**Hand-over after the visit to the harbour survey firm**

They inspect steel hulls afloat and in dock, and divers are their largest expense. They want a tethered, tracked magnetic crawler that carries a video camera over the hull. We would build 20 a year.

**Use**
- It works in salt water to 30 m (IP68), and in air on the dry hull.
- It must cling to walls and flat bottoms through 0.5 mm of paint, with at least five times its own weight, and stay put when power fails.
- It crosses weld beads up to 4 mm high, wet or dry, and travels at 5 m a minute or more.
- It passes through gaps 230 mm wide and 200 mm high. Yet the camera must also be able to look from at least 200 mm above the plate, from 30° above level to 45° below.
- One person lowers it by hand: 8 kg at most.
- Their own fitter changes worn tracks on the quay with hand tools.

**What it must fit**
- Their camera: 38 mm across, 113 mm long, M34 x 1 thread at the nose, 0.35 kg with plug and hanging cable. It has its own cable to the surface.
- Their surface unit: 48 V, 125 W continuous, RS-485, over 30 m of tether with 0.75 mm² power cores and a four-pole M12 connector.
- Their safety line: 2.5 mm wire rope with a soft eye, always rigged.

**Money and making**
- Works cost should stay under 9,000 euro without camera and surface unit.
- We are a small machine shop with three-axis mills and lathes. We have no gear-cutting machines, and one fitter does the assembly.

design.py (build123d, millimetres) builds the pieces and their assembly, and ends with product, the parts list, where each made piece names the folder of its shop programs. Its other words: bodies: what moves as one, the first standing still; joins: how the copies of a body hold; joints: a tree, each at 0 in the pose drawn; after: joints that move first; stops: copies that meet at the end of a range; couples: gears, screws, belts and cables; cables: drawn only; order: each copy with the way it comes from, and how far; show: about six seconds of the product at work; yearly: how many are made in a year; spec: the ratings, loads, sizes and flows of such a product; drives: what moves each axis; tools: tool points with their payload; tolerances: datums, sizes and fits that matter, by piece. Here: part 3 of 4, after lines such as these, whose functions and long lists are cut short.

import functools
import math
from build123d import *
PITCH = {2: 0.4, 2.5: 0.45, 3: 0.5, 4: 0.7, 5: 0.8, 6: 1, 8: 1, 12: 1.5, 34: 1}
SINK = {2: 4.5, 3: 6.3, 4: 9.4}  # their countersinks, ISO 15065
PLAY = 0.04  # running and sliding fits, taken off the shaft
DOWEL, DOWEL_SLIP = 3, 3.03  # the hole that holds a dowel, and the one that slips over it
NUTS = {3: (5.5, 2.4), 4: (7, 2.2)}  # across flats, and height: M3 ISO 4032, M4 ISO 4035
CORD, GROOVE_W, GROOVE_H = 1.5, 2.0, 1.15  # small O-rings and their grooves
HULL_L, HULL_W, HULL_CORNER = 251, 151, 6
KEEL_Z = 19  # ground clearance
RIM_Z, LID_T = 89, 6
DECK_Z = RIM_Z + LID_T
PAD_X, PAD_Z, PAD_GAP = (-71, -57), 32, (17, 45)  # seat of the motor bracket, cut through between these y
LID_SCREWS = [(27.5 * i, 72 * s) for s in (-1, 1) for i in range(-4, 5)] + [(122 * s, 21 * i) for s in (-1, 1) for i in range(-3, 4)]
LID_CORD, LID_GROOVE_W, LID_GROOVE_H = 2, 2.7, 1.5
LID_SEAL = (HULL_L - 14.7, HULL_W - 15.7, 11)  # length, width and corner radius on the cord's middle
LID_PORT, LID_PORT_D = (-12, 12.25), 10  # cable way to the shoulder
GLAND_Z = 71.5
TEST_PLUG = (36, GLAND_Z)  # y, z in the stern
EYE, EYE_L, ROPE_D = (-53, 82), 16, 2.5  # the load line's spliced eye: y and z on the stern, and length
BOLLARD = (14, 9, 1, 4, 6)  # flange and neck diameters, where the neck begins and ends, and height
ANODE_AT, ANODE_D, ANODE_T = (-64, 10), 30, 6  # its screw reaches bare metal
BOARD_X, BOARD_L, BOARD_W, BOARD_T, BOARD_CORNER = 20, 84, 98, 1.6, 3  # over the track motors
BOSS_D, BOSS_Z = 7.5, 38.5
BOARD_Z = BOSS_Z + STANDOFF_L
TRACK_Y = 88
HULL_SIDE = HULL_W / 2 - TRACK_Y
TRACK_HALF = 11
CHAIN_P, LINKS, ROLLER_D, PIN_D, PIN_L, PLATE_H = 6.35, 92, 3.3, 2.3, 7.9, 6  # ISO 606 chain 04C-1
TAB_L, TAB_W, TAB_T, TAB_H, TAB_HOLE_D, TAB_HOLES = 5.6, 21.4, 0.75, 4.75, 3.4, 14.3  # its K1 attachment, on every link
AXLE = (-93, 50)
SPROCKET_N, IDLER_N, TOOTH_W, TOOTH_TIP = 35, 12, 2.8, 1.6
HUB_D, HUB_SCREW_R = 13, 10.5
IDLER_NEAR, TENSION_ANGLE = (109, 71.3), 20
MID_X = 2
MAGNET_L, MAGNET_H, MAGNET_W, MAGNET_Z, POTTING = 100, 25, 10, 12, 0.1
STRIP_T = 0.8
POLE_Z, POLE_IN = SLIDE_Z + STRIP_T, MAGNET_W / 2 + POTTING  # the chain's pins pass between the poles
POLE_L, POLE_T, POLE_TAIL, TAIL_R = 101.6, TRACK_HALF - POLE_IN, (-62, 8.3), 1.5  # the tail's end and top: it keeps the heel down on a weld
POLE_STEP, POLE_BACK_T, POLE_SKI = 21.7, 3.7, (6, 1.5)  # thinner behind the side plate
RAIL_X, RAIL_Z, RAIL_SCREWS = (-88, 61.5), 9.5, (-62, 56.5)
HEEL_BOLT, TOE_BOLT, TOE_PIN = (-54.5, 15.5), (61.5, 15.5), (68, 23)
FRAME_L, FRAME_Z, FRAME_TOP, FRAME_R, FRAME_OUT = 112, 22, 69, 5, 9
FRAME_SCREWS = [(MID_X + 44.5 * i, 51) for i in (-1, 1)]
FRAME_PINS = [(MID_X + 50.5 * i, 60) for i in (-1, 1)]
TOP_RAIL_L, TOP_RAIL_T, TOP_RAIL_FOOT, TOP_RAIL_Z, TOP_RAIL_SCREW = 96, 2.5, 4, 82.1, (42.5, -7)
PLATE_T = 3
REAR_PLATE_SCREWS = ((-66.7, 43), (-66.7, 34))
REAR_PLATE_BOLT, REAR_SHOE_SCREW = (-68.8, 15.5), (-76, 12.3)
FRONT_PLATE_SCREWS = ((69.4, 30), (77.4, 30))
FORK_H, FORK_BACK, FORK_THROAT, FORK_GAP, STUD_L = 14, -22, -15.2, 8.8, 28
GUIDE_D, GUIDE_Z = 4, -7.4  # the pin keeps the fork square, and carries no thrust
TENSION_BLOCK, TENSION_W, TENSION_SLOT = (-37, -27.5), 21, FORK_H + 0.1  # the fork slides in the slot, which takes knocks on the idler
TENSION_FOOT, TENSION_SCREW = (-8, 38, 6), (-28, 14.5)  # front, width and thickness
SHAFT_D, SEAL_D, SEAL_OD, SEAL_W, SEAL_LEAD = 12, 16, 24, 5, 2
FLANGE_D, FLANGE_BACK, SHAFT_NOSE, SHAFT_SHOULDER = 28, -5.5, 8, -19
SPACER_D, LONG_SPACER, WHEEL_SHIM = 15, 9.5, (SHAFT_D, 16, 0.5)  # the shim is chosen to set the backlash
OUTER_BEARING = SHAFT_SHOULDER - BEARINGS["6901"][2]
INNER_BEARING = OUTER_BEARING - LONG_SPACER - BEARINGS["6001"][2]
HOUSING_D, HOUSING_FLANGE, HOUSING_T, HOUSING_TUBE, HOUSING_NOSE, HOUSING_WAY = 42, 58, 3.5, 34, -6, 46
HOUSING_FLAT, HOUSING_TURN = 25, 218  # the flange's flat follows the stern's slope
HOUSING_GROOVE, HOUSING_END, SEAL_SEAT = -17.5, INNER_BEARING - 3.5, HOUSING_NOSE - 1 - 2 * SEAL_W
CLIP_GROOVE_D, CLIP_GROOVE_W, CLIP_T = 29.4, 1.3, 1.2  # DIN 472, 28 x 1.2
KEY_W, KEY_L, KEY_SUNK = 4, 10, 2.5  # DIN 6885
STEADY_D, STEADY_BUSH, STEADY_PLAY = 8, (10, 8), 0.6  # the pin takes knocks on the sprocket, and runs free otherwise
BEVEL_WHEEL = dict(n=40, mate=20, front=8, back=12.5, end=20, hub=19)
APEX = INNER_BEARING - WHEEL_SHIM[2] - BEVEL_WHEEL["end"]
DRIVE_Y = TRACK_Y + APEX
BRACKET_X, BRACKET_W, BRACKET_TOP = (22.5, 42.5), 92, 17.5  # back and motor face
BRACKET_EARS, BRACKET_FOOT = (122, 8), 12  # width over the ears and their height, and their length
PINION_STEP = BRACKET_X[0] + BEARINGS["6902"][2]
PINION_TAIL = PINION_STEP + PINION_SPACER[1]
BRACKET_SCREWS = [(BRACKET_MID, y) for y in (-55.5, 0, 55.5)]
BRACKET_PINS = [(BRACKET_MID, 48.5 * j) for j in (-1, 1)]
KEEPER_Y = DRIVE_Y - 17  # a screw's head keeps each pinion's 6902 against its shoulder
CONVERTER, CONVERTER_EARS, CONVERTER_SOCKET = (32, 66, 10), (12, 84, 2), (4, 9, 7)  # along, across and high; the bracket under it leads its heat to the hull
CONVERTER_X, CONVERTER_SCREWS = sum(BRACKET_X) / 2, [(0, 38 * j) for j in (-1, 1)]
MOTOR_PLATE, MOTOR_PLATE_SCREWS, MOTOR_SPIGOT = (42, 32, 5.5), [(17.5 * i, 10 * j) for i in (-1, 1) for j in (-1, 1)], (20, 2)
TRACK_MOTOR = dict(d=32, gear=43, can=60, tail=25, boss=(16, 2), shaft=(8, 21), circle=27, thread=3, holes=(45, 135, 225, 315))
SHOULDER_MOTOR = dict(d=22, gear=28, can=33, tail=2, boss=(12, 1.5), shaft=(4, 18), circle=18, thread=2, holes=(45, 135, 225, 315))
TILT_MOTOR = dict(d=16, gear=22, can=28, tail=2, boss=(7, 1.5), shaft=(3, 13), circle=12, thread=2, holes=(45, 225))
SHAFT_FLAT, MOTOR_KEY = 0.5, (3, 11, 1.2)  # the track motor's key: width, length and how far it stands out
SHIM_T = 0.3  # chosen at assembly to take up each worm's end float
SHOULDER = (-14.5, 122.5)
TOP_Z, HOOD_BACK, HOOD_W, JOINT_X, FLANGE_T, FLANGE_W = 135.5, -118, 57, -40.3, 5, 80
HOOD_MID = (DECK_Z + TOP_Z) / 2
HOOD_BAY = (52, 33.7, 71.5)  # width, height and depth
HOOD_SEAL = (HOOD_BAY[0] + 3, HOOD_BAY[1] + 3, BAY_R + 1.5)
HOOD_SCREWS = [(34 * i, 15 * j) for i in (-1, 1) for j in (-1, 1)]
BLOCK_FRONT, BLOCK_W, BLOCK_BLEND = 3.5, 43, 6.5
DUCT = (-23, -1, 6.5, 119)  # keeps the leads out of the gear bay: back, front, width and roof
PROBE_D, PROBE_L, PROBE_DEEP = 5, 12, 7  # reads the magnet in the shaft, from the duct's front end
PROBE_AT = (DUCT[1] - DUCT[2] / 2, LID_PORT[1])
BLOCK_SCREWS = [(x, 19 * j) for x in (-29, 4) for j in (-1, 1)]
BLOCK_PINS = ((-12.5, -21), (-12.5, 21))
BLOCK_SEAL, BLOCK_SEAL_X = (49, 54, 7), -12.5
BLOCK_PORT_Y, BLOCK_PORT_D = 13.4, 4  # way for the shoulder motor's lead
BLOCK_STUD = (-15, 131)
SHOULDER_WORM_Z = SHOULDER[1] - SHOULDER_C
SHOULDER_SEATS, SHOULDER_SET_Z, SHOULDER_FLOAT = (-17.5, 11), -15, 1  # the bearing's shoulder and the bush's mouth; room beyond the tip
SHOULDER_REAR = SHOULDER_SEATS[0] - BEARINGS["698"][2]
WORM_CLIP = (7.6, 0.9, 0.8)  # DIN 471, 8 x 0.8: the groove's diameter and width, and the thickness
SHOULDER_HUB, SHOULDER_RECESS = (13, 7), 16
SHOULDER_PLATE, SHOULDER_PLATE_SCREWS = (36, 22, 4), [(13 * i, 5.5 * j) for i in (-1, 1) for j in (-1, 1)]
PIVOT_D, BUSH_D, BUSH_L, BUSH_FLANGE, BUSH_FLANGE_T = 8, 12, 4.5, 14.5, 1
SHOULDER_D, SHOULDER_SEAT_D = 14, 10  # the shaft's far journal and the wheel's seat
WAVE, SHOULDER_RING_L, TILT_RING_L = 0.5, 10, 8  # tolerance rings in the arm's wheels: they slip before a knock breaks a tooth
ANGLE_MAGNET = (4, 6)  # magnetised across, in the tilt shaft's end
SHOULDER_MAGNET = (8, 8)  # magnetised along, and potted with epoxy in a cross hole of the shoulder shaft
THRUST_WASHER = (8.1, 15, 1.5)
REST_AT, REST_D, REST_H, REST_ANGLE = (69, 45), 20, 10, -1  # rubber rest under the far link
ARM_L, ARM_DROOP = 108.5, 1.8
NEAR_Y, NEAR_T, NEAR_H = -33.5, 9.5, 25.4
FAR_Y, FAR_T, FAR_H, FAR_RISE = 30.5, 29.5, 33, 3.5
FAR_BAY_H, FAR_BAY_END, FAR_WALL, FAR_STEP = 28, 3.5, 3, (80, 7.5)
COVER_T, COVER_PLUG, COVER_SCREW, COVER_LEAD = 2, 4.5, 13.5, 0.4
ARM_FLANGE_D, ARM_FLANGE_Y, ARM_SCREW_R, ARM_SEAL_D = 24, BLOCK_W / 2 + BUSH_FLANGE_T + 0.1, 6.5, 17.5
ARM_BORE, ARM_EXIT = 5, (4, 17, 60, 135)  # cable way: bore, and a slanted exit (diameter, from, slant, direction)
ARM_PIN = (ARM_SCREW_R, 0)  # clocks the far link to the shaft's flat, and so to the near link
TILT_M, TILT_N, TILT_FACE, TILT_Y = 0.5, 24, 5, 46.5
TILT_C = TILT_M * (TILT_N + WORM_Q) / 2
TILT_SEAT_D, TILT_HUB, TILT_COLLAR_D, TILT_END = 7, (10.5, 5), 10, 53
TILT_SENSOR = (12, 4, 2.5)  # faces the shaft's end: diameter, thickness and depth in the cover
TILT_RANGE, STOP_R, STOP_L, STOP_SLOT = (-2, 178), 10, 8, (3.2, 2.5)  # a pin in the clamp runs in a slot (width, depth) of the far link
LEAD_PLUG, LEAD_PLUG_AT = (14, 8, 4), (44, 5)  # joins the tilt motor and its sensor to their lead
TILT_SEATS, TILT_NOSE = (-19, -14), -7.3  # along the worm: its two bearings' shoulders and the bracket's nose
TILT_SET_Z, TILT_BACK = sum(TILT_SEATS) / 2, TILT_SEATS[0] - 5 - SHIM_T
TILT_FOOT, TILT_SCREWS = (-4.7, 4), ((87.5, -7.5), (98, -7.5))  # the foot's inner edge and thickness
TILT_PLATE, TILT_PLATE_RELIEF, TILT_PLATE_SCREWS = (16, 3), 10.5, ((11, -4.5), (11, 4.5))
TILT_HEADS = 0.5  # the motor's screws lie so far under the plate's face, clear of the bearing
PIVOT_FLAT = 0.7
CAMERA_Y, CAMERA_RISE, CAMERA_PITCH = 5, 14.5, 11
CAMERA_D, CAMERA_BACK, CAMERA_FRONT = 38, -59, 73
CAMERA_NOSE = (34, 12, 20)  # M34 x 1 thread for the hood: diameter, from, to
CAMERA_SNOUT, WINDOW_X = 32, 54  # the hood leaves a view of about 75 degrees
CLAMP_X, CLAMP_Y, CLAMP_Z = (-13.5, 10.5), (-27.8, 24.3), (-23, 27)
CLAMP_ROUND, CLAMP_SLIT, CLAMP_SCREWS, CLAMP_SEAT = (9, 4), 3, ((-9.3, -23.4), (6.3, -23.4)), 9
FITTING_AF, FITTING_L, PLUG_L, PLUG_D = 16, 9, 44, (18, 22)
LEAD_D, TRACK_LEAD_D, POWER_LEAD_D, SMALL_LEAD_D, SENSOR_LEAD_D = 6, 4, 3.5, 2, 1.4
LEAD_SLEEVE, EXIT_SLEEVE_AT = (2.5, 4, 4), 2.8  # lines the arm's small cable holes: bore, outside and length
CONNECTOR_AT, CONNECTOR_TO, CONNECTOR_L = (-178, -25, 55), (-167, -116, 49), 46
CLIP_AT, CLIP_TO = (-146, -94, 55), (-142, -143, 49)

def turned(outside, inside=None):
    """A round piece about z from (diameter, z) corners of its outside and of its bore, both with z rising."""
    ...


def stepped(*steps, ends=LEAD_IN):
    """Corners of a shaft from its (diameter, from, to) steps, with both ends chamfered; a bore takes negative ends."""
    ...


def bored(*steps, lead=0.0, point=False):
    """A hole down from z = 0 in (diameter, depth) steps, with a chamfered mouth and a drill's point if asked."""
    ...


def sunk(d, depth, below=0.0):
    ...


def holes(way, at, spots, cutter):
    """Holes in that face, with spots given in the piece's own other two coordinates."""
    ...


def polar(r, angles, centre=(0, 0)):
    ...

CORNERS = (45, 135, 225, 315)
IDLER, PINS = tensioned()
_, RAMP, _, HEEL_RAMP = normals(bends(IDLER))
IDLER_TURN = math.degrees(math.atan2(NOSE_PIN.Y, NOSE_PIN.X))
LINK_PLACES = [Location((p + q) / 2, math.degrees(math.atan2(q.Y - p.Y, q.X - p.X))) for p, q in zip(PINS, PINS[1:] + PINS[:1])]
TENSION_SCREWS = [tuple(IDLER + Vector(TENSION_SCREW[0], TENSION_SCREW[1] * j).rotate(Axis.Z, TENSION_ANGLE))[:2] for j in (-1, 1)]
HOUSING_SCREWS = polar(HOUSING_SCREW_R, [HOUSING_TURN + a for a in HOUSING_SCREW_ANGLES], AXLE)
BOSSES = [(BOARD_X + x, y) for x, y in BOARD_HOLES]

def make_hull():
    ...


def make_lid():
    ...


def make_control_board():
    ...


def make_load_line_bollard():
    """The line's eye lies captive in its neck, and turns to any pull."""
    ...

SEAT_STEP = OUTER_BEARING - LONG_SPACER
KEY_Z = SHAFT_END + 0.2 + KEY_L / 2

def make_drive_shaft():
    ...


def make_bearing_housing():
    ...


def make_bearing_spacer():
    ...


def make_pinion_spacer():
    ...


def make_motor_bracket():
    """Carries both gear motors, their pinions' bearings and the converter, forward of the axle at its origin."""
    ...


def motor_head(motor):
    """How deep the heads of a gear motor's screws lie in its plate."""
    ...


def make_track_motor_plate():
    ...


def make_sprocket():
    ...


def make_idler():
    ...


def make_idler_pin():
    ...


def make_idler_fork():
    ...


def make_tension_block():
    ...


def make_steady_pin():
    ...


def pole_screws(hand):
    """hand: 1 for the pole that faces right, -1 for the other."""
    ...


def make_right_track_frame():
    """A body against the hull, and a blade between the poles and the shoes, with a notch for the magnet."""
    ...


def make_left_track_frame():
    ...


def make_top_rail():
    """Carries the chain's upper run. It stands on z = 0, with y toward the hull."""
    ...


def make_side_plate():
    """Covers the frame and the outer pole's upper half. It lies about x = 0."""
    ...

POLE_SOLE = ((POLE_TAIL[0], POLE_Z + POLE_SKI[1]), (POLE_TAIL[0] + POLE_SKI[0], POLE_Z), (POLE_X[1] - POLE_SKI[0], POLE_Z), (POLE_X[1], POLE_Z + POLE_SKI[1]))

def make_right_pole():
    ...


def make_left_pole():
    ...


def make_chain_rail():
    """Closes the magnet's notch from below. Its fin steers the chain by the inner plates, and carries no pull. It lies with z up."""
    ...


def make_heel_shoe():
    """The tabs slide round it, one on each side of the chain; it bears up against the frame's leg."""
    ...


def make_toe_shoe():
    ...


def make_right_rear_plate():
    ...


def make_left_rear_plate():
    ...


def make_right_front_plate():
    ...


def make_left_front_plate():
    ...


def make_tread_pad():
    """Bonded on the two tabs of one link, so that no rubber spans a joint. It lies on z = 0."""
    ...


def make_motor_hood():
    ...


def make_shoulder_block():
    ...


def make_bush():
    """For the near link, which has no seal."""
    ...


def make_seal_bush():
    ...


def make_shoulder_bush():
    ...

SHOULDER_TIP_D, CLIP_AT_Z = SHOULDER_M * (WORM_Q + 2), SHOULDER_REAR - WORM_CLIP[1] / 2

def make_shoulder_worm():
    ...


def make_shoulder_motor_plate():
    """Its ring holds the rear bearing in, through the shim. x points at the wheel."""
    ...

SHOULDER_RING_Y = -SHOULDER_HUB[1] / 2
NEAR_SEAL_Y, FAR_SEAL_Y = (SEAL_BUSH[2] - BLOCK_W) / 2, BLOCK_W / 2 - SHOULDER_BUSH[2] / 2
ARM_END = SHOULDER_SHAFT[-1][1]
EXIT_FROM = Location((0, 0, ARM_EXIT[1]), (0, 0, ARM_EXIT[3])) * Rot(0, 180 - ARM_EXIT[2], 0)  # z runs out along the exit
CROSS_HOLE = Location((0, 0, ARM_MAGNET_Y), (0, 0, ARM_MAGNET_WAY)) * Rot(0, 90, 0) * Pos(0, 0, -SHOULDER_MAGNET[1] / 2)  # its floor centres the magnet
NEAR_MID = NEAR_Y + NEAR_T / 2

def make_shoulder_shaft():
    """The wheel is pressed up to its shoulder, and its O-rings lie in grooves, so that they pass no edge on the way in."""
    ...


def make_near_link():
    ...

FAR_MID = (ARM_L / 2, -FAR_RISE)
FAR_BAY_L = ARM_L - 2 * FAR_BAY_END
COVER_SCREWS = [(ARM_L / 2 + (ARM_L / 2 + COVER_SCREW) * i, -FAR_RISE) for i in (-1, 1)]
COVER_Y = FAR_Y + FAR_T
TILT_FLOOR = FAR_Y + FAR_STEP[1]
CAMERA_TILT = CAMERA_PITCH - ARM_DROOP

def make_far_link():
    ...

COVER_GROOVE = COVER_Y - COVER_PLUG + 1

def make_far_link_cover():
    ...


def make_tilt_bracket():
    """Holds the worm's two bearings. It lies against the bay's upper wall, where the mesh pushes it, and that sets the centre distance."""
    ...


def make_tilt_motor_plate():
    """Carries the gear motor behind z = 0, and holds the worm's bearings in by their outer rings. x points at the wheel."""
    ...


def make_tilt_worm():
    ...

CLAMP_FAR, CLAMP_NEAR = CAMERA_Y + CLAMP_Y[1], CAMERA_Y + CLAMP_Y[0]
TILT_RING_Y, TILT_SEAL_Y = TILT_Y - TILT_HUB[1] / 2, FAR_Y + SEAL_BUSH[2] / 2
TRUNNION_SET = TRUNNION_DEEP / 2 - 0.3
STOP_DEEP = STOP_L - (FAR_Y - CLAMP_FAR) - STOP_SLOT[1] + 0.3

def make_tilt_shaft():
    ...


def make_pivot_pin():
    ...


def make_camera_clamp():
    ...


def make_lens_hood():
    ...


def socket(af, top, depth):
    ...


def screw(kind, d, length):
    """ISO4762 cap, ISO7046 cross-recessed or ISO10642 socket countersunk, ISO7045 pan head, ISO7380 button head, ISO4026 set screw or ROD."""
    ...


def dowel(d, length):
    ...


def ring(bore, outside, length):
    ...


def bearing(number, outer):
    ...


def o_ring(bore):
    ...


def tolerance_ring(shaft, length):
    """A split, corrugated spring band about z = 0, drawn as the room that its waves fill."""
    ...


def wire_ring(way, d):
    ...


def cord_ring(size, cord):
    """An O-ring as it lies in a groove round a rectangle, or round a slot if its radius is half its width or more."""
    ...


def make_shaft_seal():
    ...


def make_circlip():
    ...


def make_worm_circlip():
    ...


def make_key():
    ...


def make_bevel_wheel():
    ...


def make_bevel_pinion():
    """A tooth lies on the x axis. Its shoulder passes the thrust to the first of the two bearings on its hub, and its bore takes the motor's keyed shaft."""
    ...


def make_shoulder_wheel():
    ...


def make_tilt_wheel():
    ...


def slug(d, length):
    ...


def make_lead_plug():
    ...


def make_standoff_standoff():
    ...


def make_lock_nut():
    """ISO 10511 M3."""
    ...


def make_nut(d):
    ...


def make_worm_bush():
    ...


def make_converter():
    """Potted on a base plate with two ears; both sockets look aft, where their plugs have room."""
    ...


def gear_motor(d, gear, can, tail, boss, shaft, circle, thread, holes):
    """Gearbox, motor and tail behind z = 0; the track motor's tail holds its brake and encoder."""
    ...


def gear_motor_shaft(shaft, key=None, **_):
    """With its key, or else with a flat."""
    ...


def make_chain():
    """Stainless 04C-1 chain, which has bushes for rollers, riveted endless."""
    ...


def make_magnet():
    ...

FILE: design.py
def make_wear_strip():
    """Bonded under a pole, up both skis."""
    with BuildPart() as strip:
        with BuildSketch():
            Polygon(*[(x, y - STRIP_T) for x, y in POLE_SOLE], *POLE_SOLE[::-1], align=None)
        extrude(amount=POLE_T)
    return strip.part


def sealing_plug(d, length, head, high, slot=None):
    """A screw plug on its own sealing washer, with a slot of that width or else a socket."""
    with BuildPart() as plug:
        add(turned(stepped((d, -length, 0), (head + 1, 0, 1), (head, 1, high))))
        if slot:
            with Locations((0, 0, high)):
                Box(head + 1, slot, high, mode=Mode.SUBTRACT)
        else:
            add(socket(0.55 * d, high, 0.55 * high), mode=Mode.SUBTRACT)
    return plug.part


def make_anode():
    with BuildPart() as anode:
        add(turned([(ANODE_D, 0), (ANODE_D - 4, ANODE_T)]))
        holes("+z", ANODE_T, [(0, 0)], sunk(4, ANODE_T))
    return anode.part


def make_port_grommet():
    """Lines the lid's port from below, up to z = 0."""
    return turned(stepped((LID_PORT_D + 2, -LID_T - 1, -LID_T), (LID_PORT_D, -LID_T, 0), ends=0), stepped((LID_PORT_D - 3, -LID_T - 1, 0), ends=-0.5))


def make_shaft_grommet():
    """Grips the tilt motor's lead in the mouth of the hollow shaft."""
    return turned(stepped((ARM_BORE, -6, 0), (ARM_BORE + 2, 0, 1), ends=0), stepped((SMALL_LEAD_D, -6, 1), ends=0))


def make_desiccant():
    with BuildPart() as pack:
        Box(30, 8, 14)
        fillet(pack.edges(), 2)
    return pack.part


def make_terminal():
    """The load line's eye about z = 0, closed by a ferrule along x."""
    with BuildPart() as terminal:
        Torus((BOLLARD[1] + ROPE_D) / 2 + 0.05, ROPE_D / 2)
        with BuildSketch(Plane.YZ.offset(BOLLARD[0] / 2 - 1)):
            Rectangle(ROPE_D, ROPE_D - 0.5)
        extrude(amount=2)
        with BuildSketch(Plane.YZ.offset(BOLLARD[0] / 2 + 0.5)):
            SlotOverall(2 * ROPE_D + 2, ROPE_D + 2)
        extrude(amount=EYE_L - BOLLARD[0] / 2 - 0.5)
    return terminal.part


RELIEF_R, RELIEF_BEND, RELIEF_FROM, GLAND_THREAD = 62, 28, 17, 12  # the thread reaches through the wall


def relief_at(angle):
    """A section of the gland's spiral, which droops toward -x."""
    return Pos(-RELIEF_R, 0, RELIEF_FROM) * Rot(0, -angle, 0) * Pos(RELIEF_R, 0, 0)


def make_gland():
    with BuildPart() as gland:
        add(socket(15, 3.5, 3.5))
        add(socket(15, 13, 8))
        add(turned([(12, -GLAND_THREAD), (12, 5), (14.8, 5), (14.8, 14), (11, RELIEF_FROM)]))
        with BuildSketch(Plane.XY.offset(RELIEF_FROM)):
            Circle(4)
        revolve(axis=Axis((-RELIEF_R, 0, RELIEF_FROM), (0, -1, 0)), revolution_arc=RELIEF_BEND)
        for angle, across, length in ((2, 12.6, 2.4), (6.5, 12.2, 2.4), (11, 11.8, 2.4), (15.5, 11.4, 2.4), (23.5, 10, 8)):
            with Locations(relief_at(angle)):
                Cylinder(across / 2, length)
        add(bored((LEAD_D, RELIEF_FROM + GLAND_THREAD)).moved(Pos(0, 0, RELIEF_FROM)), mode=Mode.SUBTRACT)
        with BuildSketch(Plane.XY.offset(RELIEF_FROM)):
            Circle(LEAD_D / 2)
        revolve(axis=Axis((-RELIEF_R, 0, RELIEF_FROM), (0, -1, 0)), revolution_arc=RELIEF_BEND, mode=Mode.SUBTRACT)
    return gland.part

def make_connector_body():
    """The moulded grip of an M12 connector, from its coupling nut toward the cable."""
    return turned([(12, 12), (14.5, 13), (14.5, 17), (13.6, 17.6), (14.5, 18.2), (14.5, 21), (13.6, 21.6), (14.5, 22.2), (14.5, 25), (13.6, 25.6), (14.5, 26.2), (14.5, 30), (11, 34), (10, 40), (11.5, 42), (11.5, 44.5), (9, CONNECTOR_L)],
                  stepped((LEAD_D, 12, CONNECTOR_L), ends=0))


def make_connector_coupling():
    """Nut and screw, done up; they turn freely between the two grips."""
    half = [(13, 2), (12, 2), (12, 3), (14, 3), (15, 3.6), (15, 9.8), (13.5, 10.5)]
    return turned([(d, -z) for d, z in half[::-1]] + half, stepped((LEAD_D, -10.5, 10.5), ends=0))


def make_clip():
    small, large, apart = 3.5, 6.5, 39
    lean = math.degrees(math.asin((large - small) / apart))
    with BuildLine() as loop:
        eye = CenterArc((0, small), small, 180 + lean, 180 - 2 * lean)
        bow = CenterArc((0, small + apart), large, -lean, 180 + 2 * lean)
        Line(eye @ 1, bow @ 0)
        Line(bow @ 1, eye @ 0)
    return wire_ring(loop.wire(), 3.5)


WINDOW_D, WINDOW_T = 28, 5


def make_camera_housing():
    """The bought camera's pressure housing, along z."""
    (d, neck, thread_end), nose = CAMERA_NOSE, WINDOW_X
    return turned(stepped((CAMERA_D, CAMERA_BACK, neck), (d, neck, thread_end), (CAMERA_SNOUT, thread_end, nose), ends=0.8),
                  stepped((11, CAMERA_BACK, CAMERA_BACK + 8), (WINDOW_D - 3, CAMERA_BACK + 8, nose - WINDOW_T), (WINDOW_D, nose - WINDOW_T, nose), ends=0))


def make_camera_module():
    """Sensor board and lens."""
    nose = WINDOW_X - WINDOW_T
    return turned(stepped((WINDOW_D - 3, nose - 30, nose - 20), (16, nose - 20, nose - 6), (18, nose - 6, nose - 1), ends=0))


def make_camera_fitting():
    with BuildPart() as fitting:
        add(socket(FITTING_AF, CAMERA_BACK, FITTING_L))
        add(turned(stepped((11, CAMERA_BACK, CAMERA_BACK + 8), ends=0)))
    return fitting.part


PLUG_END = CAMERA_BACK - FITTING_L - PLUG_L


def make_camera_plug():
    front = CAMERA_BACK - FITTING_L
    with BuildPart() as plug:
        add(turned([(11, PLUG_END - 12), (15, PLUG_END), (PLUG_D[1] - 1, PLUG_END), (PLUG_D[1], PLUG_END + 1), (PLUG_D[1], PLUG_END + 13), (PLUG_D[0], front)]))
        with BuildSketch(Plane.XY.offset(PLUG_END)):
            with PolarLocations(PLUG_D[1] / 2 + 1, 6, 20):
                Circle(2)
        extrude(amount=14, mode=Mode.SUBTRACT)  # finger flutes
    return plug.part


# ======== Places
RIGHT, LEFT = SIDES = (-1, 1)
FLIP = Rot(180, 0, 0)


def at(origin, z, x=None):
    return Plane(origin, x, z).location if x else Plane(origin, z_dir=z).location


def flat_on(side):
    """A track's own frame; on the left its z still points to the right."""
    return at((0, side * TRACK_Y, 0), (0, -1, 0), (1, 0, 0))


def outward(side, spot, z=0.0, turn=0.0):
    """At a spot of a track, with z outward from the hull."""
    return at((spot[0], side * (TRACK_Y + z), spot[1]), (0, side, 0), (math.cos(math.radians(turn)), 0, math.sin(math.radians(turn))))


def upright(side, x, z, out=0.0):
    """On a track, with z up and y toward the hull."""
    return Location((x, side * (TRACK_Y + out), z), (0, 0, 90 + 90 * side))


def axle(side, z=0.0):
    return outward(side, AXLE, z, 90)


def housing(side, z=0.0):
    return outward(side, AXLE, z, HOUSING_TURN)


def pinion(side, x=0.0):
    """On a track motor's axis, x forward of the axle, with z forward."""
    return at((AXLE[0] + x, side * DRIVE_Y, AXLE[1]), (1, 0, 0), (0, 0, 1))


def track_motor(side):
    return pinion(side, BRACKET_X[1] + MOTOR_PLATE[2]) * FLIP


def pad(side, link):
    return flat_on(side) * link * Pos(0, TAB_H, 0) * ALONG_Y


def beside_blade(side):
    """Where the right and the left of a pair of shoes or strips lie."""
    return [flat_on(side) * Pos(0, 0, z) for z in (POLE_IN, -TRACK_HALF)]


def fork(side):
    return outward(side, tuple(IDLER), 0, TENSION_ANGLE)


def shoulder_worm(z=0.0):
    return at((SHOULDER[0] + z, 0, SHOULDER_WORM_Z), (1, 0, 0), (0, 0, 1))


def pivot(y, way):
    return at((SHOULDER[0], y, SHOULDER[1]), (0, way, 0))


def lying(start, end):
    return at(start, Vector(end) - Vector(start))


ARM = at((SHOULDER[0], 0, SHOULDER[1]), (0, 1, 0), (1, 0, 0)) * Rot(0, 0, ARM_DROOP)
WRIST = ARM * Pos(ARM_L, 0, 0)
CAMERA = Location(WRIST.position, (0, CAMERA_PITCH, 0)) * Pos(0, CAMERA_Y, CAMERA_RISE)
BARREL = CAMERA * Rot(0, 90, 0)
TILT_WORM_AT = ARM * at((ARM_L, -TILT_C, TILT_Y), (1, 0, 0), (0, 1, 0))
TILT_MOTOR_AT = TILT_WORM_AT * Pos(0, 0, TILT_BACK - TILT_PLATE[1])
SHOULDER_WHEEL_AT = at((SHOULDER[0], 0, SHOULDER[1]), (0, -1, 0), (0, 0, -1))
TILT_WHEEL_AT = WRIST * Location((0, 0, TILT_Y), (0, 0, -90)) * FLIP
BRACKET = Pos(AXLE[0], 0, AXLE[1])
CONVERTER_AT = BRACKET * Pos(CONVERTER_X, 0, BRACKET_TOP)
SENSOR_Y = COVER_Y - COVER_PLUG + TILT_SENSOR[2] - TILT_SENSOR[1]
SHOULDER_MOTOR_Z = JOINT_X - SHOULDER_PLATE[2] - SHOULDER[0]
ALONG_X, ALONG_Y = Rot(0, 90, 0), Rot(-90, 0, 0)
GLAND = at((-HULL_L / 2, 0, GLAND_Z), (-1, 0, 0), (0, 0, 1))
TERMINAL = at((-HULL_L / 2, *EYE), (-1, 0, 0), (0, -1, -1))
CONNECTOR = lying(CONNECTOR_AT, CONNECTOR_TO) * Pos(0, 0, CONNECTOR_L)
CLIP = lying(CLIP_AT, CLIP_TO) * Rot(90, 0, 0)


def set_on(place, z, flat_r, length):
    """A set screw whose tip bears on a flat that faces the place's x."""
    return place * Pos(flat_r + length, 0, z) * ALONG_X


def both(places):
    return [place for side in SIDES for place in places(side)]


# Screws and pins by their job: kind, thread and length. Set screws, studs, and the screws of the drives, tracks and load line, go in with thread lock.
SCREWS = {
    "Lid screw": ("ISO7046", 3, 12), "Housing screw": ("ISO7046", 3, 10), "Plate screw": ("ISO7046", 3, 10), "Front plate screw": ("ISO7046", 3, 16),
    "Black plate screw": ("ISO7046", 3, 8), "Plate bolt": ("ISO7046", 3, 30), "Pole screw": ("ISO7046", 3, 12), "Chain rail screw": ("ISO7046", 3, 8),
    "Steady screw": ("ISO7046", 4, 12), "Idler screw": ("ISO7046", 4, 12), "Anode screw": ("ISO7046", 4, 12), "Frame screw": ("ISO7046", 4, 30),
    "Terminal screw": ("ISO7380", 6, 16), "Hub screw": ("ISO7380", 4, 6), "Keeper screw": ("ISO7380", 4, 6),
    "Board screw": ("ISO7045", 3, 6), "Converter screw": ("ISO7045", 3, 8), "Heel bolt": ("ISO7045", 3, 30), "Toe bolt": ("ISO7045", 3, 30),
    "Shaft end screw, thread lock": ("ISO4762", 4, 10), "Bracket screw": ("ISO4762", 4, 14), "Block screw": ("ISO4762", 4, 12), "Tensioner screw": ("ISO4762", 4, 12),
    "Track motor screw": ("ISO4762", 3, 8), "Motor plate screw": ("ISO4762", 3, 12), "Rail screw": ("ISO4762", 3, 10), "Hood screw": ("ISO4762", 3, 10), "Long hood screw": ("ISO4762", 3, 16),
    "Clamp screw": ("ISO4762", 3, 16), "Shoulder plate screw": ("ISO4762", 2.5, 10), "Arm screw": ("ISO4762", 2.5, 8), "Tilt bracket screw": ("ISO4762", 2.5, 8),
    "Cover screw": ("ISO4762", 2.5, 8), "Tilt plate screw": ("ISO4762", 2.5, 8), "Tilt motor screw": ("ISO10642", 2, 6), "Shoulder motor screw": ("ISO4762", 2, 6),
    "Shoulder worm set screw": ("ISO4026", 3, 4), "Tilt worm set screw": ("ISO4026", 2.5, 3),
    "Link set screw": ("ISO4026", 4, 16), "Trunnion set screw": ("ISO4026", 3, 5), "Tension stud": ("ROD", 4, STUD_L), "Block stud": ("ROD", 3, 17),
}
BLACKENED = ("Black plate screw", "Plate bolt", "Toe bolt", "Frame screw")
DOWELS = {"Bracket dowel": (DOWEL, 10), "Frame dowel": (DOWEL, 10), "Block dowel": (DOWEL, 10), "Shoe dowel": (DOWEL, 20), "Guide pin": (GUIDE_D, 24),
          "Arm dowel": (DOWEL, 8), "Stop pin": (DOWEL, STOP_L)}


def fix(name, places):
    return [place * screw(*SCREWS[name]) for place in places]


def copies(piece, places):
    return [place * piece for place in places]


if __name__ == "__main__":
    assembly = Compound(children=[
        Location() * make_hull(),  # Hull-1
        Pos(0, 0, RIM_Z) * make_lid(),  # Lid-1
        Pos(0, 0, RIM_Z - LID_GROOVE_H / 2) * cord_ring(LID_SEAL, LID_CORD),  # Lid O-ring-1
        Pos(*LID_PORT, DECK_Z) * make_port_grommet(),  # Port grommet-1
        *fix("Lid screw", [Pos(x, y, DECK_Z) for x, y in LID_SCREWS]),  # Lid screw
        *copies(make_standoff_standoff(), [Pos(x, y, BOSS_Z) for x, y in BOSSES]),  # Standoff
        Pos(BOARD_X, 0, BOARD_Z) * make_control_board(),  # Control board-1
        *fix("Board screw", [Pos(x, y, BOARD_Z + BOARD_T) for x, y in BOSSES]),  # Board screw
        GLAND * make_gland(),  # Cable gland-1
        at((-HULL_L / 2, *TEST_PLUG), (-1, 0, 0)) * sealing_plug(8, 8, 12, 4),  # Test plug-1
        TERMINAL * make_load_line_bollard(),  # Load line bollard-1
        TERMINAL * Pos(0, 0, sum(BOLLARD[2:4]) / 2) * make_terminal(),  # Load line terminal-1
        *fix("Terminal screw", [TERMINAL * Pos(0, 0, BOLLARD[4])]),  # Terminal screw
        Pos(*ANODE_AT, KEEL_Z) * FLIP * make_anode(),  # Anode-1
        *fix("Anode screw", [Pos(*ANODE_AT, KEEL_Z - ANODE_T) * FLIP]),  # Anode screw
        *copies(make_connector_body(), [CONNECTOR * FLIP, CONNECTOR]),  # Tether connector
        CONNECTOR * make_connector_coupling(),  # Connector coupling-1
        CLIP * make_clip(),  # Load line clip-1

        *copies(make_bearing_housing(), map(housing, SIDES)),  # Bearing housing
        *copies(o_ring(39.5), [axle(s, HOUSING_GROOVE) for s in SIDES]),  # Housing O-ring
        *fix("Housing screw", both(lambda s: [outward(s, p, HULL_SIDE + HOUSING_T) for p in HOUSING_SCREWS])),  # Housing screw
        *copies(make_shaft_seal(), both(lambda s: [axle(s, SEAL_SEAT + SEAL_W * k) for k in (0, 1)])),  # Shaft seal
        *copies(bearing("6901", True), [axle(s, OUTER_BEARING) for s in SIDES]),  # Drive bearing outer
        *copies(bearing("6901", False), [axle(s, OUTER_BEARING) for s in SIDES]),  # Drive bearing inner
        *copies(bearing("6001", True), [axle(s, INNER_BEARING) for s in SIDES]),  # Wheel bearing outer
        *copies(bearing("6001", False), [axle(s, INNER_BEARING) for s in SIDES]),  # Wheel bearing inner
        *copies(make_circlip(), [axle(s, INNER_BEARING - 0.1 - CLIP_T) for s in SIDES]),  # Circlip
        *copies(make_drive_shaft(), map(axle, SIDES)),  # Drive shaft
        *copies(make_bearing_spacer(), [axle(s, SEAT_STEP) for s in SIDES]),  # Bearing spacer
        *copies(ring(*WHEEL_SHIM), [axle(s, INNER_BEARING - WHEEL_SHIM[2]) for s in SIDES]),  # Wheel shim
        *copies(make_key(), [axle(s, KEY_Z) * Pos(SHAFT_D / 2 - KEY_SUNK, 0, 0) for s in SIDES]),  # Key
        *copies(make_bevel_wheel(), [axle(s, APEX) for s in SIDES]),  # Bevel wheel
        *copies(ring(4.3, 16, 1.2), [axle(s, APEX + BEVEL_WHEEL["front"]) * FLIP for s in SIDES]),  # End washer
        *fix("Shaft end screw, thread lock", [axle(s, APEX + BEVEL_WHEEL["front"] - 1.2) * FLIP for s in SIDES]),  # Shaft end screw, thread lock
        *copies(ring(STEADY_D, *STEADY_BUSH), [axle(s, SHAFT_NOSE - STEADY_BUSH[1]) for s in SIDES]),  # Steady bush
        *copies(make_sprocket(), map(axle, SIDES)),  # Sprocket
        *fix("Hub screw", both(lambda s: [axle(s, TOOTH_W / 2) * Pos(*p) for p in polar(HUB_SCREW_R, CORNERS)])),  # Hub screw

        BRACKET * make_motor_bracket(),  # Motor bracket-1
        *copies(dowel(*DOWELS["Bracket dowel"]), [Pos(AXLE[0] + x, y, PAD_Z - 5) for x, y in BRACKET_PINS]),  # Bracket dowel
        *fix("Bracket screw", [Pos(AXLE[0] + x, y, PAD_Z + BRACKET_EARS[1]) for x, y in BRACKET_SCREWS]),  # Bracket screw
        *copies(make_bevel_pinion(), map(pinion, SIDES)),  # Bevel pinion
        *copies(bearing("6902", True), [pinion(s, BRACKET_X[0]) for s in SIDES]),  # Pinion head bearing outer
        *copies(bearing("6902", False), [pinion(s, BRACKET_X[0]) for s in SIDES]),  # Pinion head bearing inner
        *copies(make_pinion_spacer(), [pinion(s, PINION_STEP) for s in SIDES]),  # Pinion spacer
        *copies(bearing("6802", True), [pinion(s, PINION_TAIL) for s in SIDES]),  # Pinion bearing outer
        *copies(bearing("6802", False), [pinion(s, PINION_TAIL) for s in SIDES]),  # Pinion bearing inner
        *fix("Keeper screw", [BRACKET * at((BRACKET_X[0], s * KEEPER_Y, 0), (-1, 0, 0)) for s in SIDES]),  # Keeper screw
        *copies(make_track_motor_plate(), map(track_motor, SIDES)),  # Track motor plate
        *fix("Motor plate screw", both(lambda s: [track_motor(s) * Pos(z, y) * FLIP for y, z in MOTOR_PLATE_SCREWS])),  # Motor plate screw
        *copies(gear_motor(**TRACK_MOTOR), map(track_motor, SIDES)),  # Track gear motor
        *copies(gear_motor_shaft(**TRACK_MOTOR, key=MOTOR_KEY), map(track_motor, SIDES)),  # Track motor shaft
        *fix("Track motor screw", both(lambda s: [track_motor(s) * Pos(*p, MOTOR_PLATE[2] - motor_head(TRACK_MOTOR)) for p in polar(TRACK_MOTOR["circle"] / 2, CORNERS)])),  # Track motor screw
        CONVERTER_AT * make_converter(),  # Converter-1
        *fix("Converter screw", [CONVERTER_AT * Pos(*p, CONVERTER_EARS[2]) for p in CONVERTER_SCREWS]),  # Converter screw

        flat_on(RIGHT) * make_right_track_frame(),  # Right track frame-1
        flat_on(LEFT) * make_left_track_frame(),  # Left track frame-1
        *copies(dowel(*DOWELS["Frame dowel"]), both(lambda s: [outward(s, p, HULL_SIDE - 5) for p in FRAME_PINS])),  # Frame dowel
        *copies(make_side_plate(), [at((MID_X, s * (TRACK_Y + FRAME_OUT), 0), (0, s, 0), (-s, 0, 0)) for s in SIDES]),  # Side plate
        *fix("Frame screw", both(lambda s: [outward(s, p, FRAME_OUT + PLATE_T) for p in FRAME_SCREWS])),  # Frame screw
        *copies(make_top_rail(), [upright(s, MID_X, FRAME_TOP) for s in SIDES]),  # Top rail
        *fix("Rail screw", both(lambda s: [upright(s, MID_X + TOP_RAIL_SCREW[0] * i, FRAME_TOP + TOP_RAIL_FOOT, TOP_RAIL_SCREW[1]) for i in (-1, 1)])),  # Rail screw
        *copies(make_magnet(), [Pos(MID_X, s * TRACK_Y, MAGNET_Z) for s in SIDES]),  # Magnet
        *copies(make_right_pole(), [flat_on(s) * Pos(0, 0, POLE_IN) for s in SIDES]),  # Right pole shoe
        *copies(make_left_pole(), [flat_on(s) * Pos(0, 0, -POLE_IN) for s in SIDES]),  # Left pole shoe
        *fix("Pole screw", both(lambda s: [flat_on(s) * Pos(*p, hand * (POLE_IN + POLE_BACK_T)) * Rot(90 - 90 * hand, 0, 0) for hand in (1, -1) for p in pole_screws(hand)])),  # Pole screw
        *copies(make_wear_strip(), both(beside_blade)),  # Wear strip
        *copies(make_chain_rail(), [Pos(0, s * TRACK_Y, 0) for s in SIDES]),  # Chain rail
        *fix("Chain rail screw", both(lambda s: [Pos(x, s * TRACK_Y, RAIL_Z) * FLIP for x in RAIL_SCREWS])),  # Chain rail screw
        *copies(make_heel_shoe(), both(beside_blade)),  # Heel shoe
        *copies(make_toe_shoe(), both(beside_blade)),  # Toe shoe
        *copies(dowel(*DOWELS["Shoe dowel"]), [outward(s, TOE_PIN, -10) for s in SIDES]),  # Shoe dowel
        *fix("Heel bolt", [outward(s, HEEL_BOLT, TRACK_HALF) for s in SIDES]),  # Heel bolt
        *fix("Toe bolt", [outward(s, TOE_BOLT, TRACK_HALF) for s in SIDES]),  # Toe bolt
        *fix("Plate bolt", [outward(s, REAR_PLATE_BOLT, TRACK_HALF + PLATE_T) for s in SIDES]),  # Plate bolt
        *copies(make_lock_nut(), both(lambda s: [outward(s, p, -TRACK_HALF) * FLIP for p in (HEEL_BOLT, TOE_BOLT, REAR_PLATE_BOLT)])),  # Shoe nut
        flat_on(RIGHT) * Pos(0, 0, TRACK_HALF) * make_right_rear_plate(),  # Right rear plate-1
        flat_on(LEFT) * Pos(0, 0, -TRACK_HALF) * make_left_rear_plate(),  # Left rear plate-1
        flat_on(RIGHT) * Pos(0, 0, TRACK_HALF) * make_right_front_plate(),  # Right front plate-1
        flat_on(LEFT) * Pos(0, 0, -TRACK_HALF) * make_left_front_plate(),  # Left front plate-1
        *fix("Plate screw", both(lambda s: [outward(s, p, TRACK_HALF + PLATE_T) for p in REAR_PLATE_SCREWS])),  # Plate screw
        *fix("Front plate screw", both(lambda s: [outward(s, p, TRACK_HALF + PLATE_T) for p in FRONT_PLATE_SCREWS])),  # Front plate screw
        *fix("Black plate screw", [outward(s, REAR_SHOE_SCREW, TRACK_HALF + PLATE_T) for s in SIDES]),  # Black plate screw
        *copies(make_steady_pin(), map(axle, SIDES)),  # Steady pin
        *fix("Steady screw", [axle(s, TRACK_HALF + PLATE_T) for s in SIDES]),  # Steady screw
        *copies(make_tension_block(), map(fork, SIDES)),  # Tension block
        *fix("Tensioner screw", both(lambda s: [outward(s, p, HULL_SIDE + TENSION_FOOT[2]) for p in TENSION_SCREWS])),  # Tensioner screw
        *copies(make_idler_fork(), map(fork, SIDES)),  # Idler fork
        *copies(dowel(*DOWELS["Guide pin"]), [fork(s) * Pos(FORK_BACK - 15, 0, GUIDE_Z) * ALONG_X for s in SIDES]),  # Guide pin
        *fix("Tension stud", [fork(s) * Pos(FORK_THROAT - STUD_L, 0, 0) * ALONG_X * FLIP for s in SIDES]),  # Tension stud
        *copies(make_nut(4), both(lambda s: [fork(s) * Pos(x, 0, 0) * ALONG_X * Rot(0, 0, 30) for x in (TENSION_BLOCK[1], TENSION_BLOCK[0] - NUTS[4][1])])),  # Tension nut
        *copies(make_idler(), [outward(s, tuple(IDLER), 0, IDLER_TURN) for s in SIDES]),  # Idler
        *copies(make_idler_pin(), map(fork, SIDES)),  # Idler pin
        *fix("Idler screw", [fork(s) * Pos(0, 0, TRACK_HALF) for s in SIDES]),  # Idler screw
        *copies(make_chain(), map(flat_on, SIDES)),  # Chain
        *copies(make_tread_pad(), both(lambda s: [pad(s, link) for link in LINK_PLACES])),  # Tread pad

        Location() * make_shoulder_block(),  # Shoulder block-1
        Pos(BLOCK_SEAL_X, 0, DECK_Z + GROOVE_H / 2) * cord_ring(BLOCK_SEAL, CORD),  # Block O-ring-1
        *copies(dowel(*DOWELS["Block dowel"]), [Pos(x, y, DECK_Z - 5) for x, y in BLOCK_PINS]),  # Block dowel
        *fix("Block screw", [Pos(x, y, RIM_Z) * FLIP for x, y in BLOCK_SCREWS]),  # Block screw
        Location((SHOULDER[0], 0, TOP_Z), -20) * sealing_plug(5, 3, 9, 2.8, slot=2),  # Grease plug-1
        *fix("Block stud", [Pos(BLOCK_FRONT + 13, *BLOCK_STUD) * ALONG_X]),  # Block stud
        Pos(BLOCK_FRONT, *BLOCK_STUD) * ALONG_X * make_nut(3),  # Stud nut-1
        Location() * make_motor_hood(),  # Motor hood-1
        at((JOINT_X + GROOVE_H / 2, 0, HOOD_MID), (1, 0, 0), (0, 1, 0)) * cord_ring(HOOD_SEAL, CORD),  # Hood O-ring-1
        *fix("Hood screw", [at((JOINT_X - FLANGE_T, y, HOOD_MID + z), (-1, 0, 0)) for y, z in HOOD_SCREWS if y > 0]),  # Hood screw
        *fix("Long hood screw", [at((JOINT_X - FLANGE_T, y, HOOD_MID + z), (-1, 0, 0)) for y, z in HOOD_SCREWS if y < 0]),  # Long hood screw
        Pos(JOINT_X - 30, 4 - HOOD_BAY[0] / 2, HOOD_MID) * make_desiccant(),  # Desiccant-1
        Pos(*REST_AT, DECK_Z) * turned([(REST_D, 0), (0.84 * REST_D, REST_H)]),  # Arm rest-1
        *copies(make_bush(), [WRIST * Pos(0, 0, NEAR_Y) * FLIP, WRIST * Pos(0, 0, NEAR_Y + NEAR_T)]),  # Bush
        *copies(make_seal_bush(), [pivot(-BLOCK_W / 2, -1), WRIST * Pos(0, 0, FAR_Y) * FLIP]),  # Seal bush
        *copies(o_ring(11.5), [pivot(NEAR_SEAL_Y, -1), WRIST * Pos(0, 0, TILT_SEAL_Y)]),  # Seal bush O-ring
        *copies(o_ring(5.5), [pivot(NEAR_SEAL_Y, -1), WRIST * Pos(0, 0, TILT_SEAL_Y)]),  # Pivot O-ring
        pivot(BLOCK_W / 2, 1) * make_shoulder_bush(),  # Shoulder bush-1
        pivot(FAR_SEAL_Y, 1) * o_ring(16.5),  # Shoulder bush O-ring-1
        pivot(FAR_SEAL_Y, 1) * o_ring(11.5),  # Shoulder O-ring-1
        Pos(*PROBE_AT, DUCT[3] + PROBE_DEEP - PROBE_L) * slug(PROBE_D - PLAY, PROBE_L),  # Shoulder angle sensor-1
        shoulder_worm() * make_shoulder_worm(),  # Shoulder worm-1
        *fix("Shoulder worm set screw", [set_on(shoulder_worm(), SHOULDER_SET_Z, SHOULDER_MOTOR["shaft"][0] / 2 - SHAFT_FLAT, 4)]),  # Shoulder worm set screw
        shoulder_worm(SHOULDER_REAR) * bearing("698", True),  # Worm rear bearing outer-1
        shoulder_worm(SHOULDER_REAR) * bearing("698", False),  # Worm rear bearing inner-1
        shoulder_worm(CLIP_AT_Z - WORM_CLIP[2] / 2) * make_worm_circlip(),  # Worm circlip-1
        shoulder_worm(SHOULDER_REAR - SHIM_T) * ring(SHOULDER_RECESS, 18.8, SHIM_T),  # Shoulder shim-1
        shoulder_worm(SHOULDER_SEATS[1]) * make_worm_bush(),  # Worm bush-1
        shoulder_worm(SHOULDER_MOTOR_Z) * make_shoulder_motor_plate(),  # Shoulder motor plate-1
        *fix("Shoulder plate screw", [shoulder_worm(SHOULDER_MOTOR_Z) * Pos(z, y) * FLIP for y, z in SHOULDER_PLATE_SCREWS]),  # Shoulder plate screw
        shoulder_worm(SHOULDER_MOTOR_Z) * gear_motor(**SHOULDER_MOTOR),  # Shoulder gear motor-1
        shoulder_worm(SHOULDER_MOTOR_Z) * gear_motor_shaft(**SHOULDER_MOTOR),  # Shoulder motor shaft-1
        *fix("Shoulder motor screw", [shoulder_worm(JOINT_X - SHOULDER[0] - motor_head(SHOULDER_MOTOR)) * Pos(*p) for p in polar(SHOULDER_MOTOR["circle"] / 2, CORNERS)]),  # Shoulder motor screw

        ARM * make_shoulder_shaft(),  # Shoulder shaft-1
        ARM * Pos(0, 0, ARM_END) * make_shaft_grommet(),  # Shaft grommet-1
        *copies(ring(*LEAD_SLEEVE), [shoulder_worm(SHOULDER_MOTOR_Z) * Pos(0, -BLOCK_PORT_Y), ARM * EXIT_FROM * Pos(0, 0, EXIT_SLEEVE_AT)]),  # Lead grommet
        ARM * Pos(*ARM_PIN, FAR_Y - 5) * dowel(*DOWELS["Arm dowel"]),  # Arm dowel-1
        ARM * CROSS_HOLE * slug(*SHOULDER_MAGNET),  # Shoulder angle magnet-1
        WRIST * Pos(0, 0, TILT_END - ANGLE_MAGNET[1]) * slug(ANGLE_MAGNET[0] - PLAY, ANGLE_MAGNET[1]),  # Angle magnet-1
        SHOULDER_WHEEL_AT * make_shoulder_wheel(),  # Shoulder worm wheel-1
        ARM * Pos(0, 0, SHOULDER_RING_Y) * tolerance_ring(SHOULDER_SEAT_D - 2 * WAVE, SHOULDER_RING_L),  # Shoulder tolerance ring-1
        ARM * Pos(0, 0, NEAR_Y + NEAR_T) * ring(*THRUST_WASHER),  # Thrust washer-1
        ARM * make_near_link(),  # Near link-1
        *fix("Link set screw", [set_on(ARM * Rot(0, 0, -90), NEAR_MID, PIVOT_D / 2 - PIVOT_FLAT, 16)]),  # Link set screw
        ARM * make_far_link(),  # Far link-1

        ARM * Pos(0, 0, FAR_Y + GROOVE_H / 2) * o_ring(18),  # Arm O-ring-1
        *fix("Arm screw", [ARM * Pos(*p, FAR_Y + FAR_WALL) for p in polar(ARM_SCREW_R, CORNERS)]),  # Arm screw
        ARM * make_far_link_cover(),  # Far link cover-1
        ARM * Pos(*FAR_MID, COVER_GROOVE + GROOVE_W / 2) * cord_ring((FAR_BAY_L + FAR_BAY_H - GROOVE_H, FAR_BAY_H - GROOVE_H, FAR_BAY_H), CORD),  # Cover O-ring-1
        *fix("Cover screw", [ARM * Pos(*p, COVER_Y + COVER_T) for p in COVER_SCREWS]),  # Cover screw
        WRIST * Pos(0, 0, SENSOR_Y) * slug(TILT_SENSOR[0] - PLAY, TILT_SENSOR[1]),  # Tilt angle sensor-1
        ARM * Pos(*LEAD_PLUG_AT, FAR_Y + FAR_WALL) * make_lead_plug(),  # Tilt lead plug-1
        ARM * make_tilt_bracket(),  # Tilt bracket-1
        TILT_WORM_AT * Pos(0, 0, TILT_SEATS[0] - SHIM_T) * ring(7.1, 9, SHIM_T),  # Tilt shim-1
        *fix("Tilt bracket screw", [ARM * Pos(x, -w, TILT_FLOOR + TILT_FOOT[1]) for x, w in TILT_SCREWS]),  # Tilt bracket screw
        TILT_MOTOR_AT * make_tilt_motor_plate(),  # Tilt motor plate-1
        *fix("Tilt plate screw", [TILT_MOTOR_AT * Pos(*p) * FLIP for p in TILT_PLATE_SCREWS]),  # Tilt plate screw
        TILT_MOTOR_AT * gear_motor(**TILT_MOTOR),  # Tilt gear motor-1
        TILT_MOTOR_AT * gear_motor_shaft(**TILT_MOTOR),  # Tilt motor shaft-1
        *fix("Tilt motor screw", [TILT_MOTOR_AT * Pos(*p, TILT_PLATE[1] - TILT_HEADS) for p in polar(TILT_MOTOR["circle"] / 2, TILT_MOTOR["holes"])]),  # Tilt motor screw
        TILT_WORM_AT * make_tilt_worm(),  # Tilt worm-1
        *fix("Tilt worm set screw", [set_on(TILT_WORM_AT, TILT_SET_Z, TILT_MOTOR["shaft"][0] / 2 - SHAFT_FLAT, 3)]),  # Tilt worm set screw
        *copies(bearing("687", True), [TILT_WORM_AT * Pos(0, 0, z) for z in (TILT_BACK, TILT_SEATS[1])]),  # Tilt bearing outer
        *copies(bearing("687", False), [TILT_WORM_AT * Pos(0, 0, z) for z in (TILT_BACK, TILT_SEATS[1])]),  # Tilt bearing inner

        WRIST * Rot(0, 0, CAMERA_TILT) * make_tilt_shaft(),  # Tilt shaft-1
        TILT_WHEEL_AT * make_tilt_wheel(),  # Tilt worm wheel-1
        WRIST * Pos(0, 0, TILT_RING_Y) * tolerance_ring(TILT_SEAT_D - 2 * WAVE, TILT_RING_L),  # Tilt tolerance ring-1
        WRIST * make_pivot_pin(),  # Pivot pin-1
        CAMERA * make_camera_clamp(),  # Camera clamp-1
        CAMERA * Pos(-STOP_R, CLAMP_Y[1] - STOP_DEEP, -CAMERA_RISE) * ALONG_Y * dowel(*DOWELS["Stop pin"]),  # Stop pin-1
        *fix("Trunnion set screw", [set_on(WRIST * Rot(0, 0, 90 + CAMERA_TILT), CLAMP_FAR - TRUNNION_SET, PIVOT_D / 2 - PIVOT_FLAT, 5)]),  # Trunnion set screw
        *fix("Clamp screw", [CAMERA * Pos(*p, CLAMP_SEAT) for p in CLAMP_SCREWS]),  # Clamp screw
        BARREL * make_camera_housing(),  # Camera housing-1
        BARREL * make_camera_module(),  # Camera module-1
        BARREL * Pos(0, 0, WINDOW_X - WINDOW_T) * turned(stepped((WINDOW_D, 0, WINDOW_T), ends=0)),  # Camera window-1
        BARREL * make_camera_fitting(),  # Camera bulkhead fitting-1
        BARREL * make_camera_plug(),  # Camera plug-1
        BARREL * make_lens_hood(),  # Lens hood-1
    ])


# ======== Product
def made(name, material="aluminium 6061-T6", finish="black anodised", **more):
    return {name: {"folder": name.lower().replace(" ", "_"), "material": material, "finish": finish, **more}}


def bought(name, what, material=None, finish=None, grams=None, threads=None, **more):
    given = {"bought": what, "material": material, "finish": finish, "grams": grams, "threads": threads, **more}
    return {name: {key: value for key, value in given.items() if value is not None}}


def thread(d, start, end, male=True, spot=(0, 0)):
    return {"male": male, "d": d, "pitch": PITCH[d], "from": [*spot, start], "to": [*spot, end]}


def screw_entry(name, kind, d, length):
    finish = "blackened stainless steel" if name in BLACKENED else "stainless steel"
    if kind != "ISO7046":
        return bought(name, f"{kind} M{d}x{length}", "stainless steel 316", finish)
    return bought(name, f"cross-recessed countersunk screw M{d}x{length}, DIN 965, A4", "stainless steel 316", finish,
                  round(0.006 * d * d * (length + d / 2), 1), [thread(d, (d - SINK[d]) / 2, -length)])


def motor_entries(axis, motor, what, grams):
    taps = [thread(motor["thread"], 0, -2.5 * motor["thread"], False, p) for p in polar(motor["circle"] / 2, motor["holes"])]
    return bought(f"{axis} gear motor", what, "steel", "dark grey steel", grams, taps) | bought(f"{axis} motor shaft", what, "steel", "steel")


def merged(*entries):
    return {name: entry for group in entries for name, entry in group.items()}


def nth(name, *numbers):
    return [f"{name}-{k}" for k in numbers]


def of(side, name, count=1):
    """The copies of a piece that belong to one track."""
    return nth(name, *range(1 + count * (side > 0), 1 + count * (side > 0) + count))


def put(names, way=None, travel=30, **more):
    return {"put": [names] if isinstance(names, str) else names} | ({"from": list(way), "travel": travel} if way is not None else {}) | more


def group(name, *steps):
    return {"group": name, "steps": list(steps)}


def point(place, *offset):
    return list((place * Pos(*offset or (0, 0, 0))).position)


def heading(place, *way):
    return list(Vector(point(place, *way)) - place.position)


HAND = {RIGHT: "right", LEFT: "left"}
UP, DOWN, FORE, AFT, PORT, STARBOARD = (0, 0, 1), (0, 0, -1), (1, 0, 0), (-1, 0, 0), (0, 1, 0), (0, -1, 0)
BRONZE, STAINLESS, ACETAL = ("phosphor bronze", "bronze"), ("stainless steel 316", "stainless steel"), ("acetal (POM)", "black plastic")
CAMERA_UNIT = "underwater colour video camera 38 mm, 12 V 1.5 W, with bulkhead connector and plug"


def rings(name, side):
    """Both rings of one track's bearing."""
    return of(side, f"{name} outer") + of(side, f"{name} inner")


def motor_steps(s):
    one = lambda name, count=1: of(s, name, count)
    return [
        group(f"{HAND[s]} pinion", put(one("Bevel pinion")), put(rings("Pinion head bearing", s), FORE, 25), put(one("Pinion spacer"), FORE, 15), put(rings("Pinion bearing", s), FORE, 15)),
        group(f"{HAND[s]} motor", put(one("Track gear motor") + one("Track motor shaft")), put(one("Track motor plate"), AFT), put(one("Track motor screw", 4), AFT))]


DRIVE_STEPS = [
    *motor_steps(RIGHT), *motor_steps(LEFT),
    group("drive", put("Motor bracket-1"), *[step for s in SIDES for step in (
        put(f"@{HAND[s]} pinion", AFT, 25), put(of(s, "Keeper screw"), AFT, 15), put(f"@{HAND[s]} motor", FORE), put(of(s, "Motor plate screw", 4), FORE, 15))]),
    put(nth("Bracket dowel", 1, 2), UP, 70), put("@drive", UP, 70), put(nth("Bracket screw", 1, 2, 3), UP, 70),
    put("Converter-1", UP, 40), put(nth("Converter screw", 1, 2), UP, 40)]


def cartridge_steps(s):
    out, inward, one = (0, s, 0), (0, -s, 0), lambda name, count=1: of(s, name, count)
    return [
        group(f"{HAND[s]} cartridge", put(one("Bearing housing")), put(one("Housing O-ring"), inward, 40), *[put(seal, out, 20) for seal in one("Shaft seal", 2)],
              put(one("Drive shaft"), out, 70), put(one("Steady bush"), out, 15), put(rings("Drive bearing", s), inward, 50), put(one("Bearing spacer"), inward, 45),
              put(rings("Wheel bearing", s), inward, 30), put(one("Circlip"), inward, 25), put(one("Wheel shim"), inward, 25), put(one("Key"), inward, 20),
              put(one("Bevel wheel"), inward, 20), put(one("End washer"), inward, 15), put(one("Shaft end screw, thread lock"), inward, 20)),
        put(f"@{HAND[s]} cartridge", out, 70), put(one("Housing screw", 4), out, 20)]


def pad_steps(s):
    """The pads are bonded on the chain before it goes on; those of a straight run together."""
    runs = {}
    for name, link in zip(of(s, "Tread pad", LINKS), LINK_PLACES):
        runs.setdefault(tuple(round(v, 4) + 0.0 for v in heading(pad(s, link), 0, 0, 1)), []).append(name)
    return [put(names, way, 5) for way, names in runs.items()]


def track_steps(s):
    """The closed chain is laid on while it is slack. The tensioner then goes in behind its place, and is pushed forward into the loop and screwed down."""
    out, inward, one, hand = (0, s, 0), (0, -s, 0), lambda name, count=1: of(s, name, count), HAND[s].title()
    back, nuts, locks = heading(fork(s), -1, 0, 0), one("Tension nut", 2), one("Shoe nut", 3)
    heel, toe, screws = one("Heel shoe", 2), one("Toe shoe", 2), one("Pole screw", 4)
    (x, z), = polar(-11, [(RAMP + 90) / 2])
    return [
        put(one("Sprocket"), out), put(one("Hub screw", 4), out),
        group(f"{HAND[s]} frame", put(f"{hand} track frame-1"), put(one("Right pole shoe"), STARBOARD), put(screws[:2], STARBOARD), put(one("Left pole shoe"), PORT), put(screws[2:], PORT),
              put(one("Wear strip", 2), DOWN), put(one("Shoe dowel"), out), put([heel[0], toe[0]], STARBOARD), put([heel[1], toe[1]], PORT),
              put(one("Heel bolt") + one("Toe bolt"), out, 35), put(locks[:2], inward), put(one("Magnet"), DOWN, 40),
              put(one("Chain rail"), DOWN), put(one("Chain rail screw", 2), DOWN), put(one("Top rail"), UP), put(one("Rail screw", 2), UP),
              put(f"{hand} rear plate-1", out), put(one("Plate screw", 2) + one("Black plate screw") + one("Plate bolt"), out, 35), put(locks[2], inward),
              put(one("Steady pin"), inward), put(one("Steady screw"), out)),
        put(one("Frame dowel", 2), out), put(f"@{HAND[s]} frame", out, 40), put(one("Side plate"), out), put(one("Frame screw", 2), out, 35),
        group(f"{HAND[s]} tensioner", put(one("Idler fork")), put(one("Idler"), heading(fork(s), 1, 0, 0)), put(one("Idler pin"), inward), put(one("Idler screw"), out),
              put(one("Guide pin"), back), put(one("Tension stud"), back), put(nuts[0], back), put(one("Tension block"), back, 40), put(nuts[1], back)),
        group(f"{HAND[s]} chain", put(one("Chain")), *pad_steps(s)), put(f"@{HAND[s]} chain", in_place="wound"),
        put(f"@{HAND[s]} tensioner", path=[[x, 0, z], [0, 40 * s, 0]]), put(one("Tensioner screw", 2), out, 35),
        put(f"{hand} front plate-1", out), put(one("Front plate screw", 2), out, 35)]


ARM_AHEAD, ARM_BACK, ARM_UP = heading(ARM, 1, 0, 0), heading(ARM, -1, 0, 0), heading(ARM, 0, -1, 0)
LOOK, CAMERA_UP, CAMERA_DOWN = heading(CAMERA, 1, 0, 0), heading(CAMERA, 0, 0, 1), heading(CAMERA, 0, 0, -1)
# While the shoulder shaft is pressed into its wheel, a sleeve through the near bush's empty seat backs the hub.
ARM_STEPS = [
    group("shoulder motor", put(["Shoulder gear motor-1", "Shoulder motor shaft-1"]), put("Shoulder motor plate-1", FORE), put(nth("Shoulder motor screw", 1, 2, 3, 4), FORE),
          put("Lead grommet-1", FORE, 10)),
    group("shoulder worm", put("Shoulder worm-1"), put(["Worm rear bearing outer-1", "Worm rear bearing inner-1"], AFT, 15), put("Worm circlip-1", AFT, 10), put("Shoulder shim-1", AFT, 10),
          put("@shoulder motor", AFT), put("Shoulder worm set screw-1", UP, 15)),
    group("tilt motor", put("Tilt motor plate-1"), put(["Tilt gear motor-1", "Tilt motor shaft-1"], ARM_BACK), put(nth("Tilt motor screw", 1, 2), ARM_AHEAD)),
    group("tilt worm", put("Tilt worm-1"), put("Tilt shim-1", ARM_BACK, 10), put(["Tilt bearing outer-1", "Tilt bearing inner-1"], ARM_BACK, 15), put(["Tilt bearing outer-2", "Tilt bearing inner-2"], ARM_AHEAD, 25),
          put("@tilt motor", ARM_BACK), put("Tilt worm set screw-1", heading(ARM, 0, 1, 0), 15)),
    group("tilt drive", put("Tilt bracket-1"), put("@tilt worm", ARM_BACK, 35), put(nth("Tilt plate screw", 1, 2), ARM_BACK, 15)),
    group("tilt wheel", put("Tilt shaft-1"), put("Angle magnet-1", PORT), put("Pivot O-ring-2", STARBOARD), put("Tilt tolerance ring-1", PORT), put("Tilt worm wheel-1", PORT)),
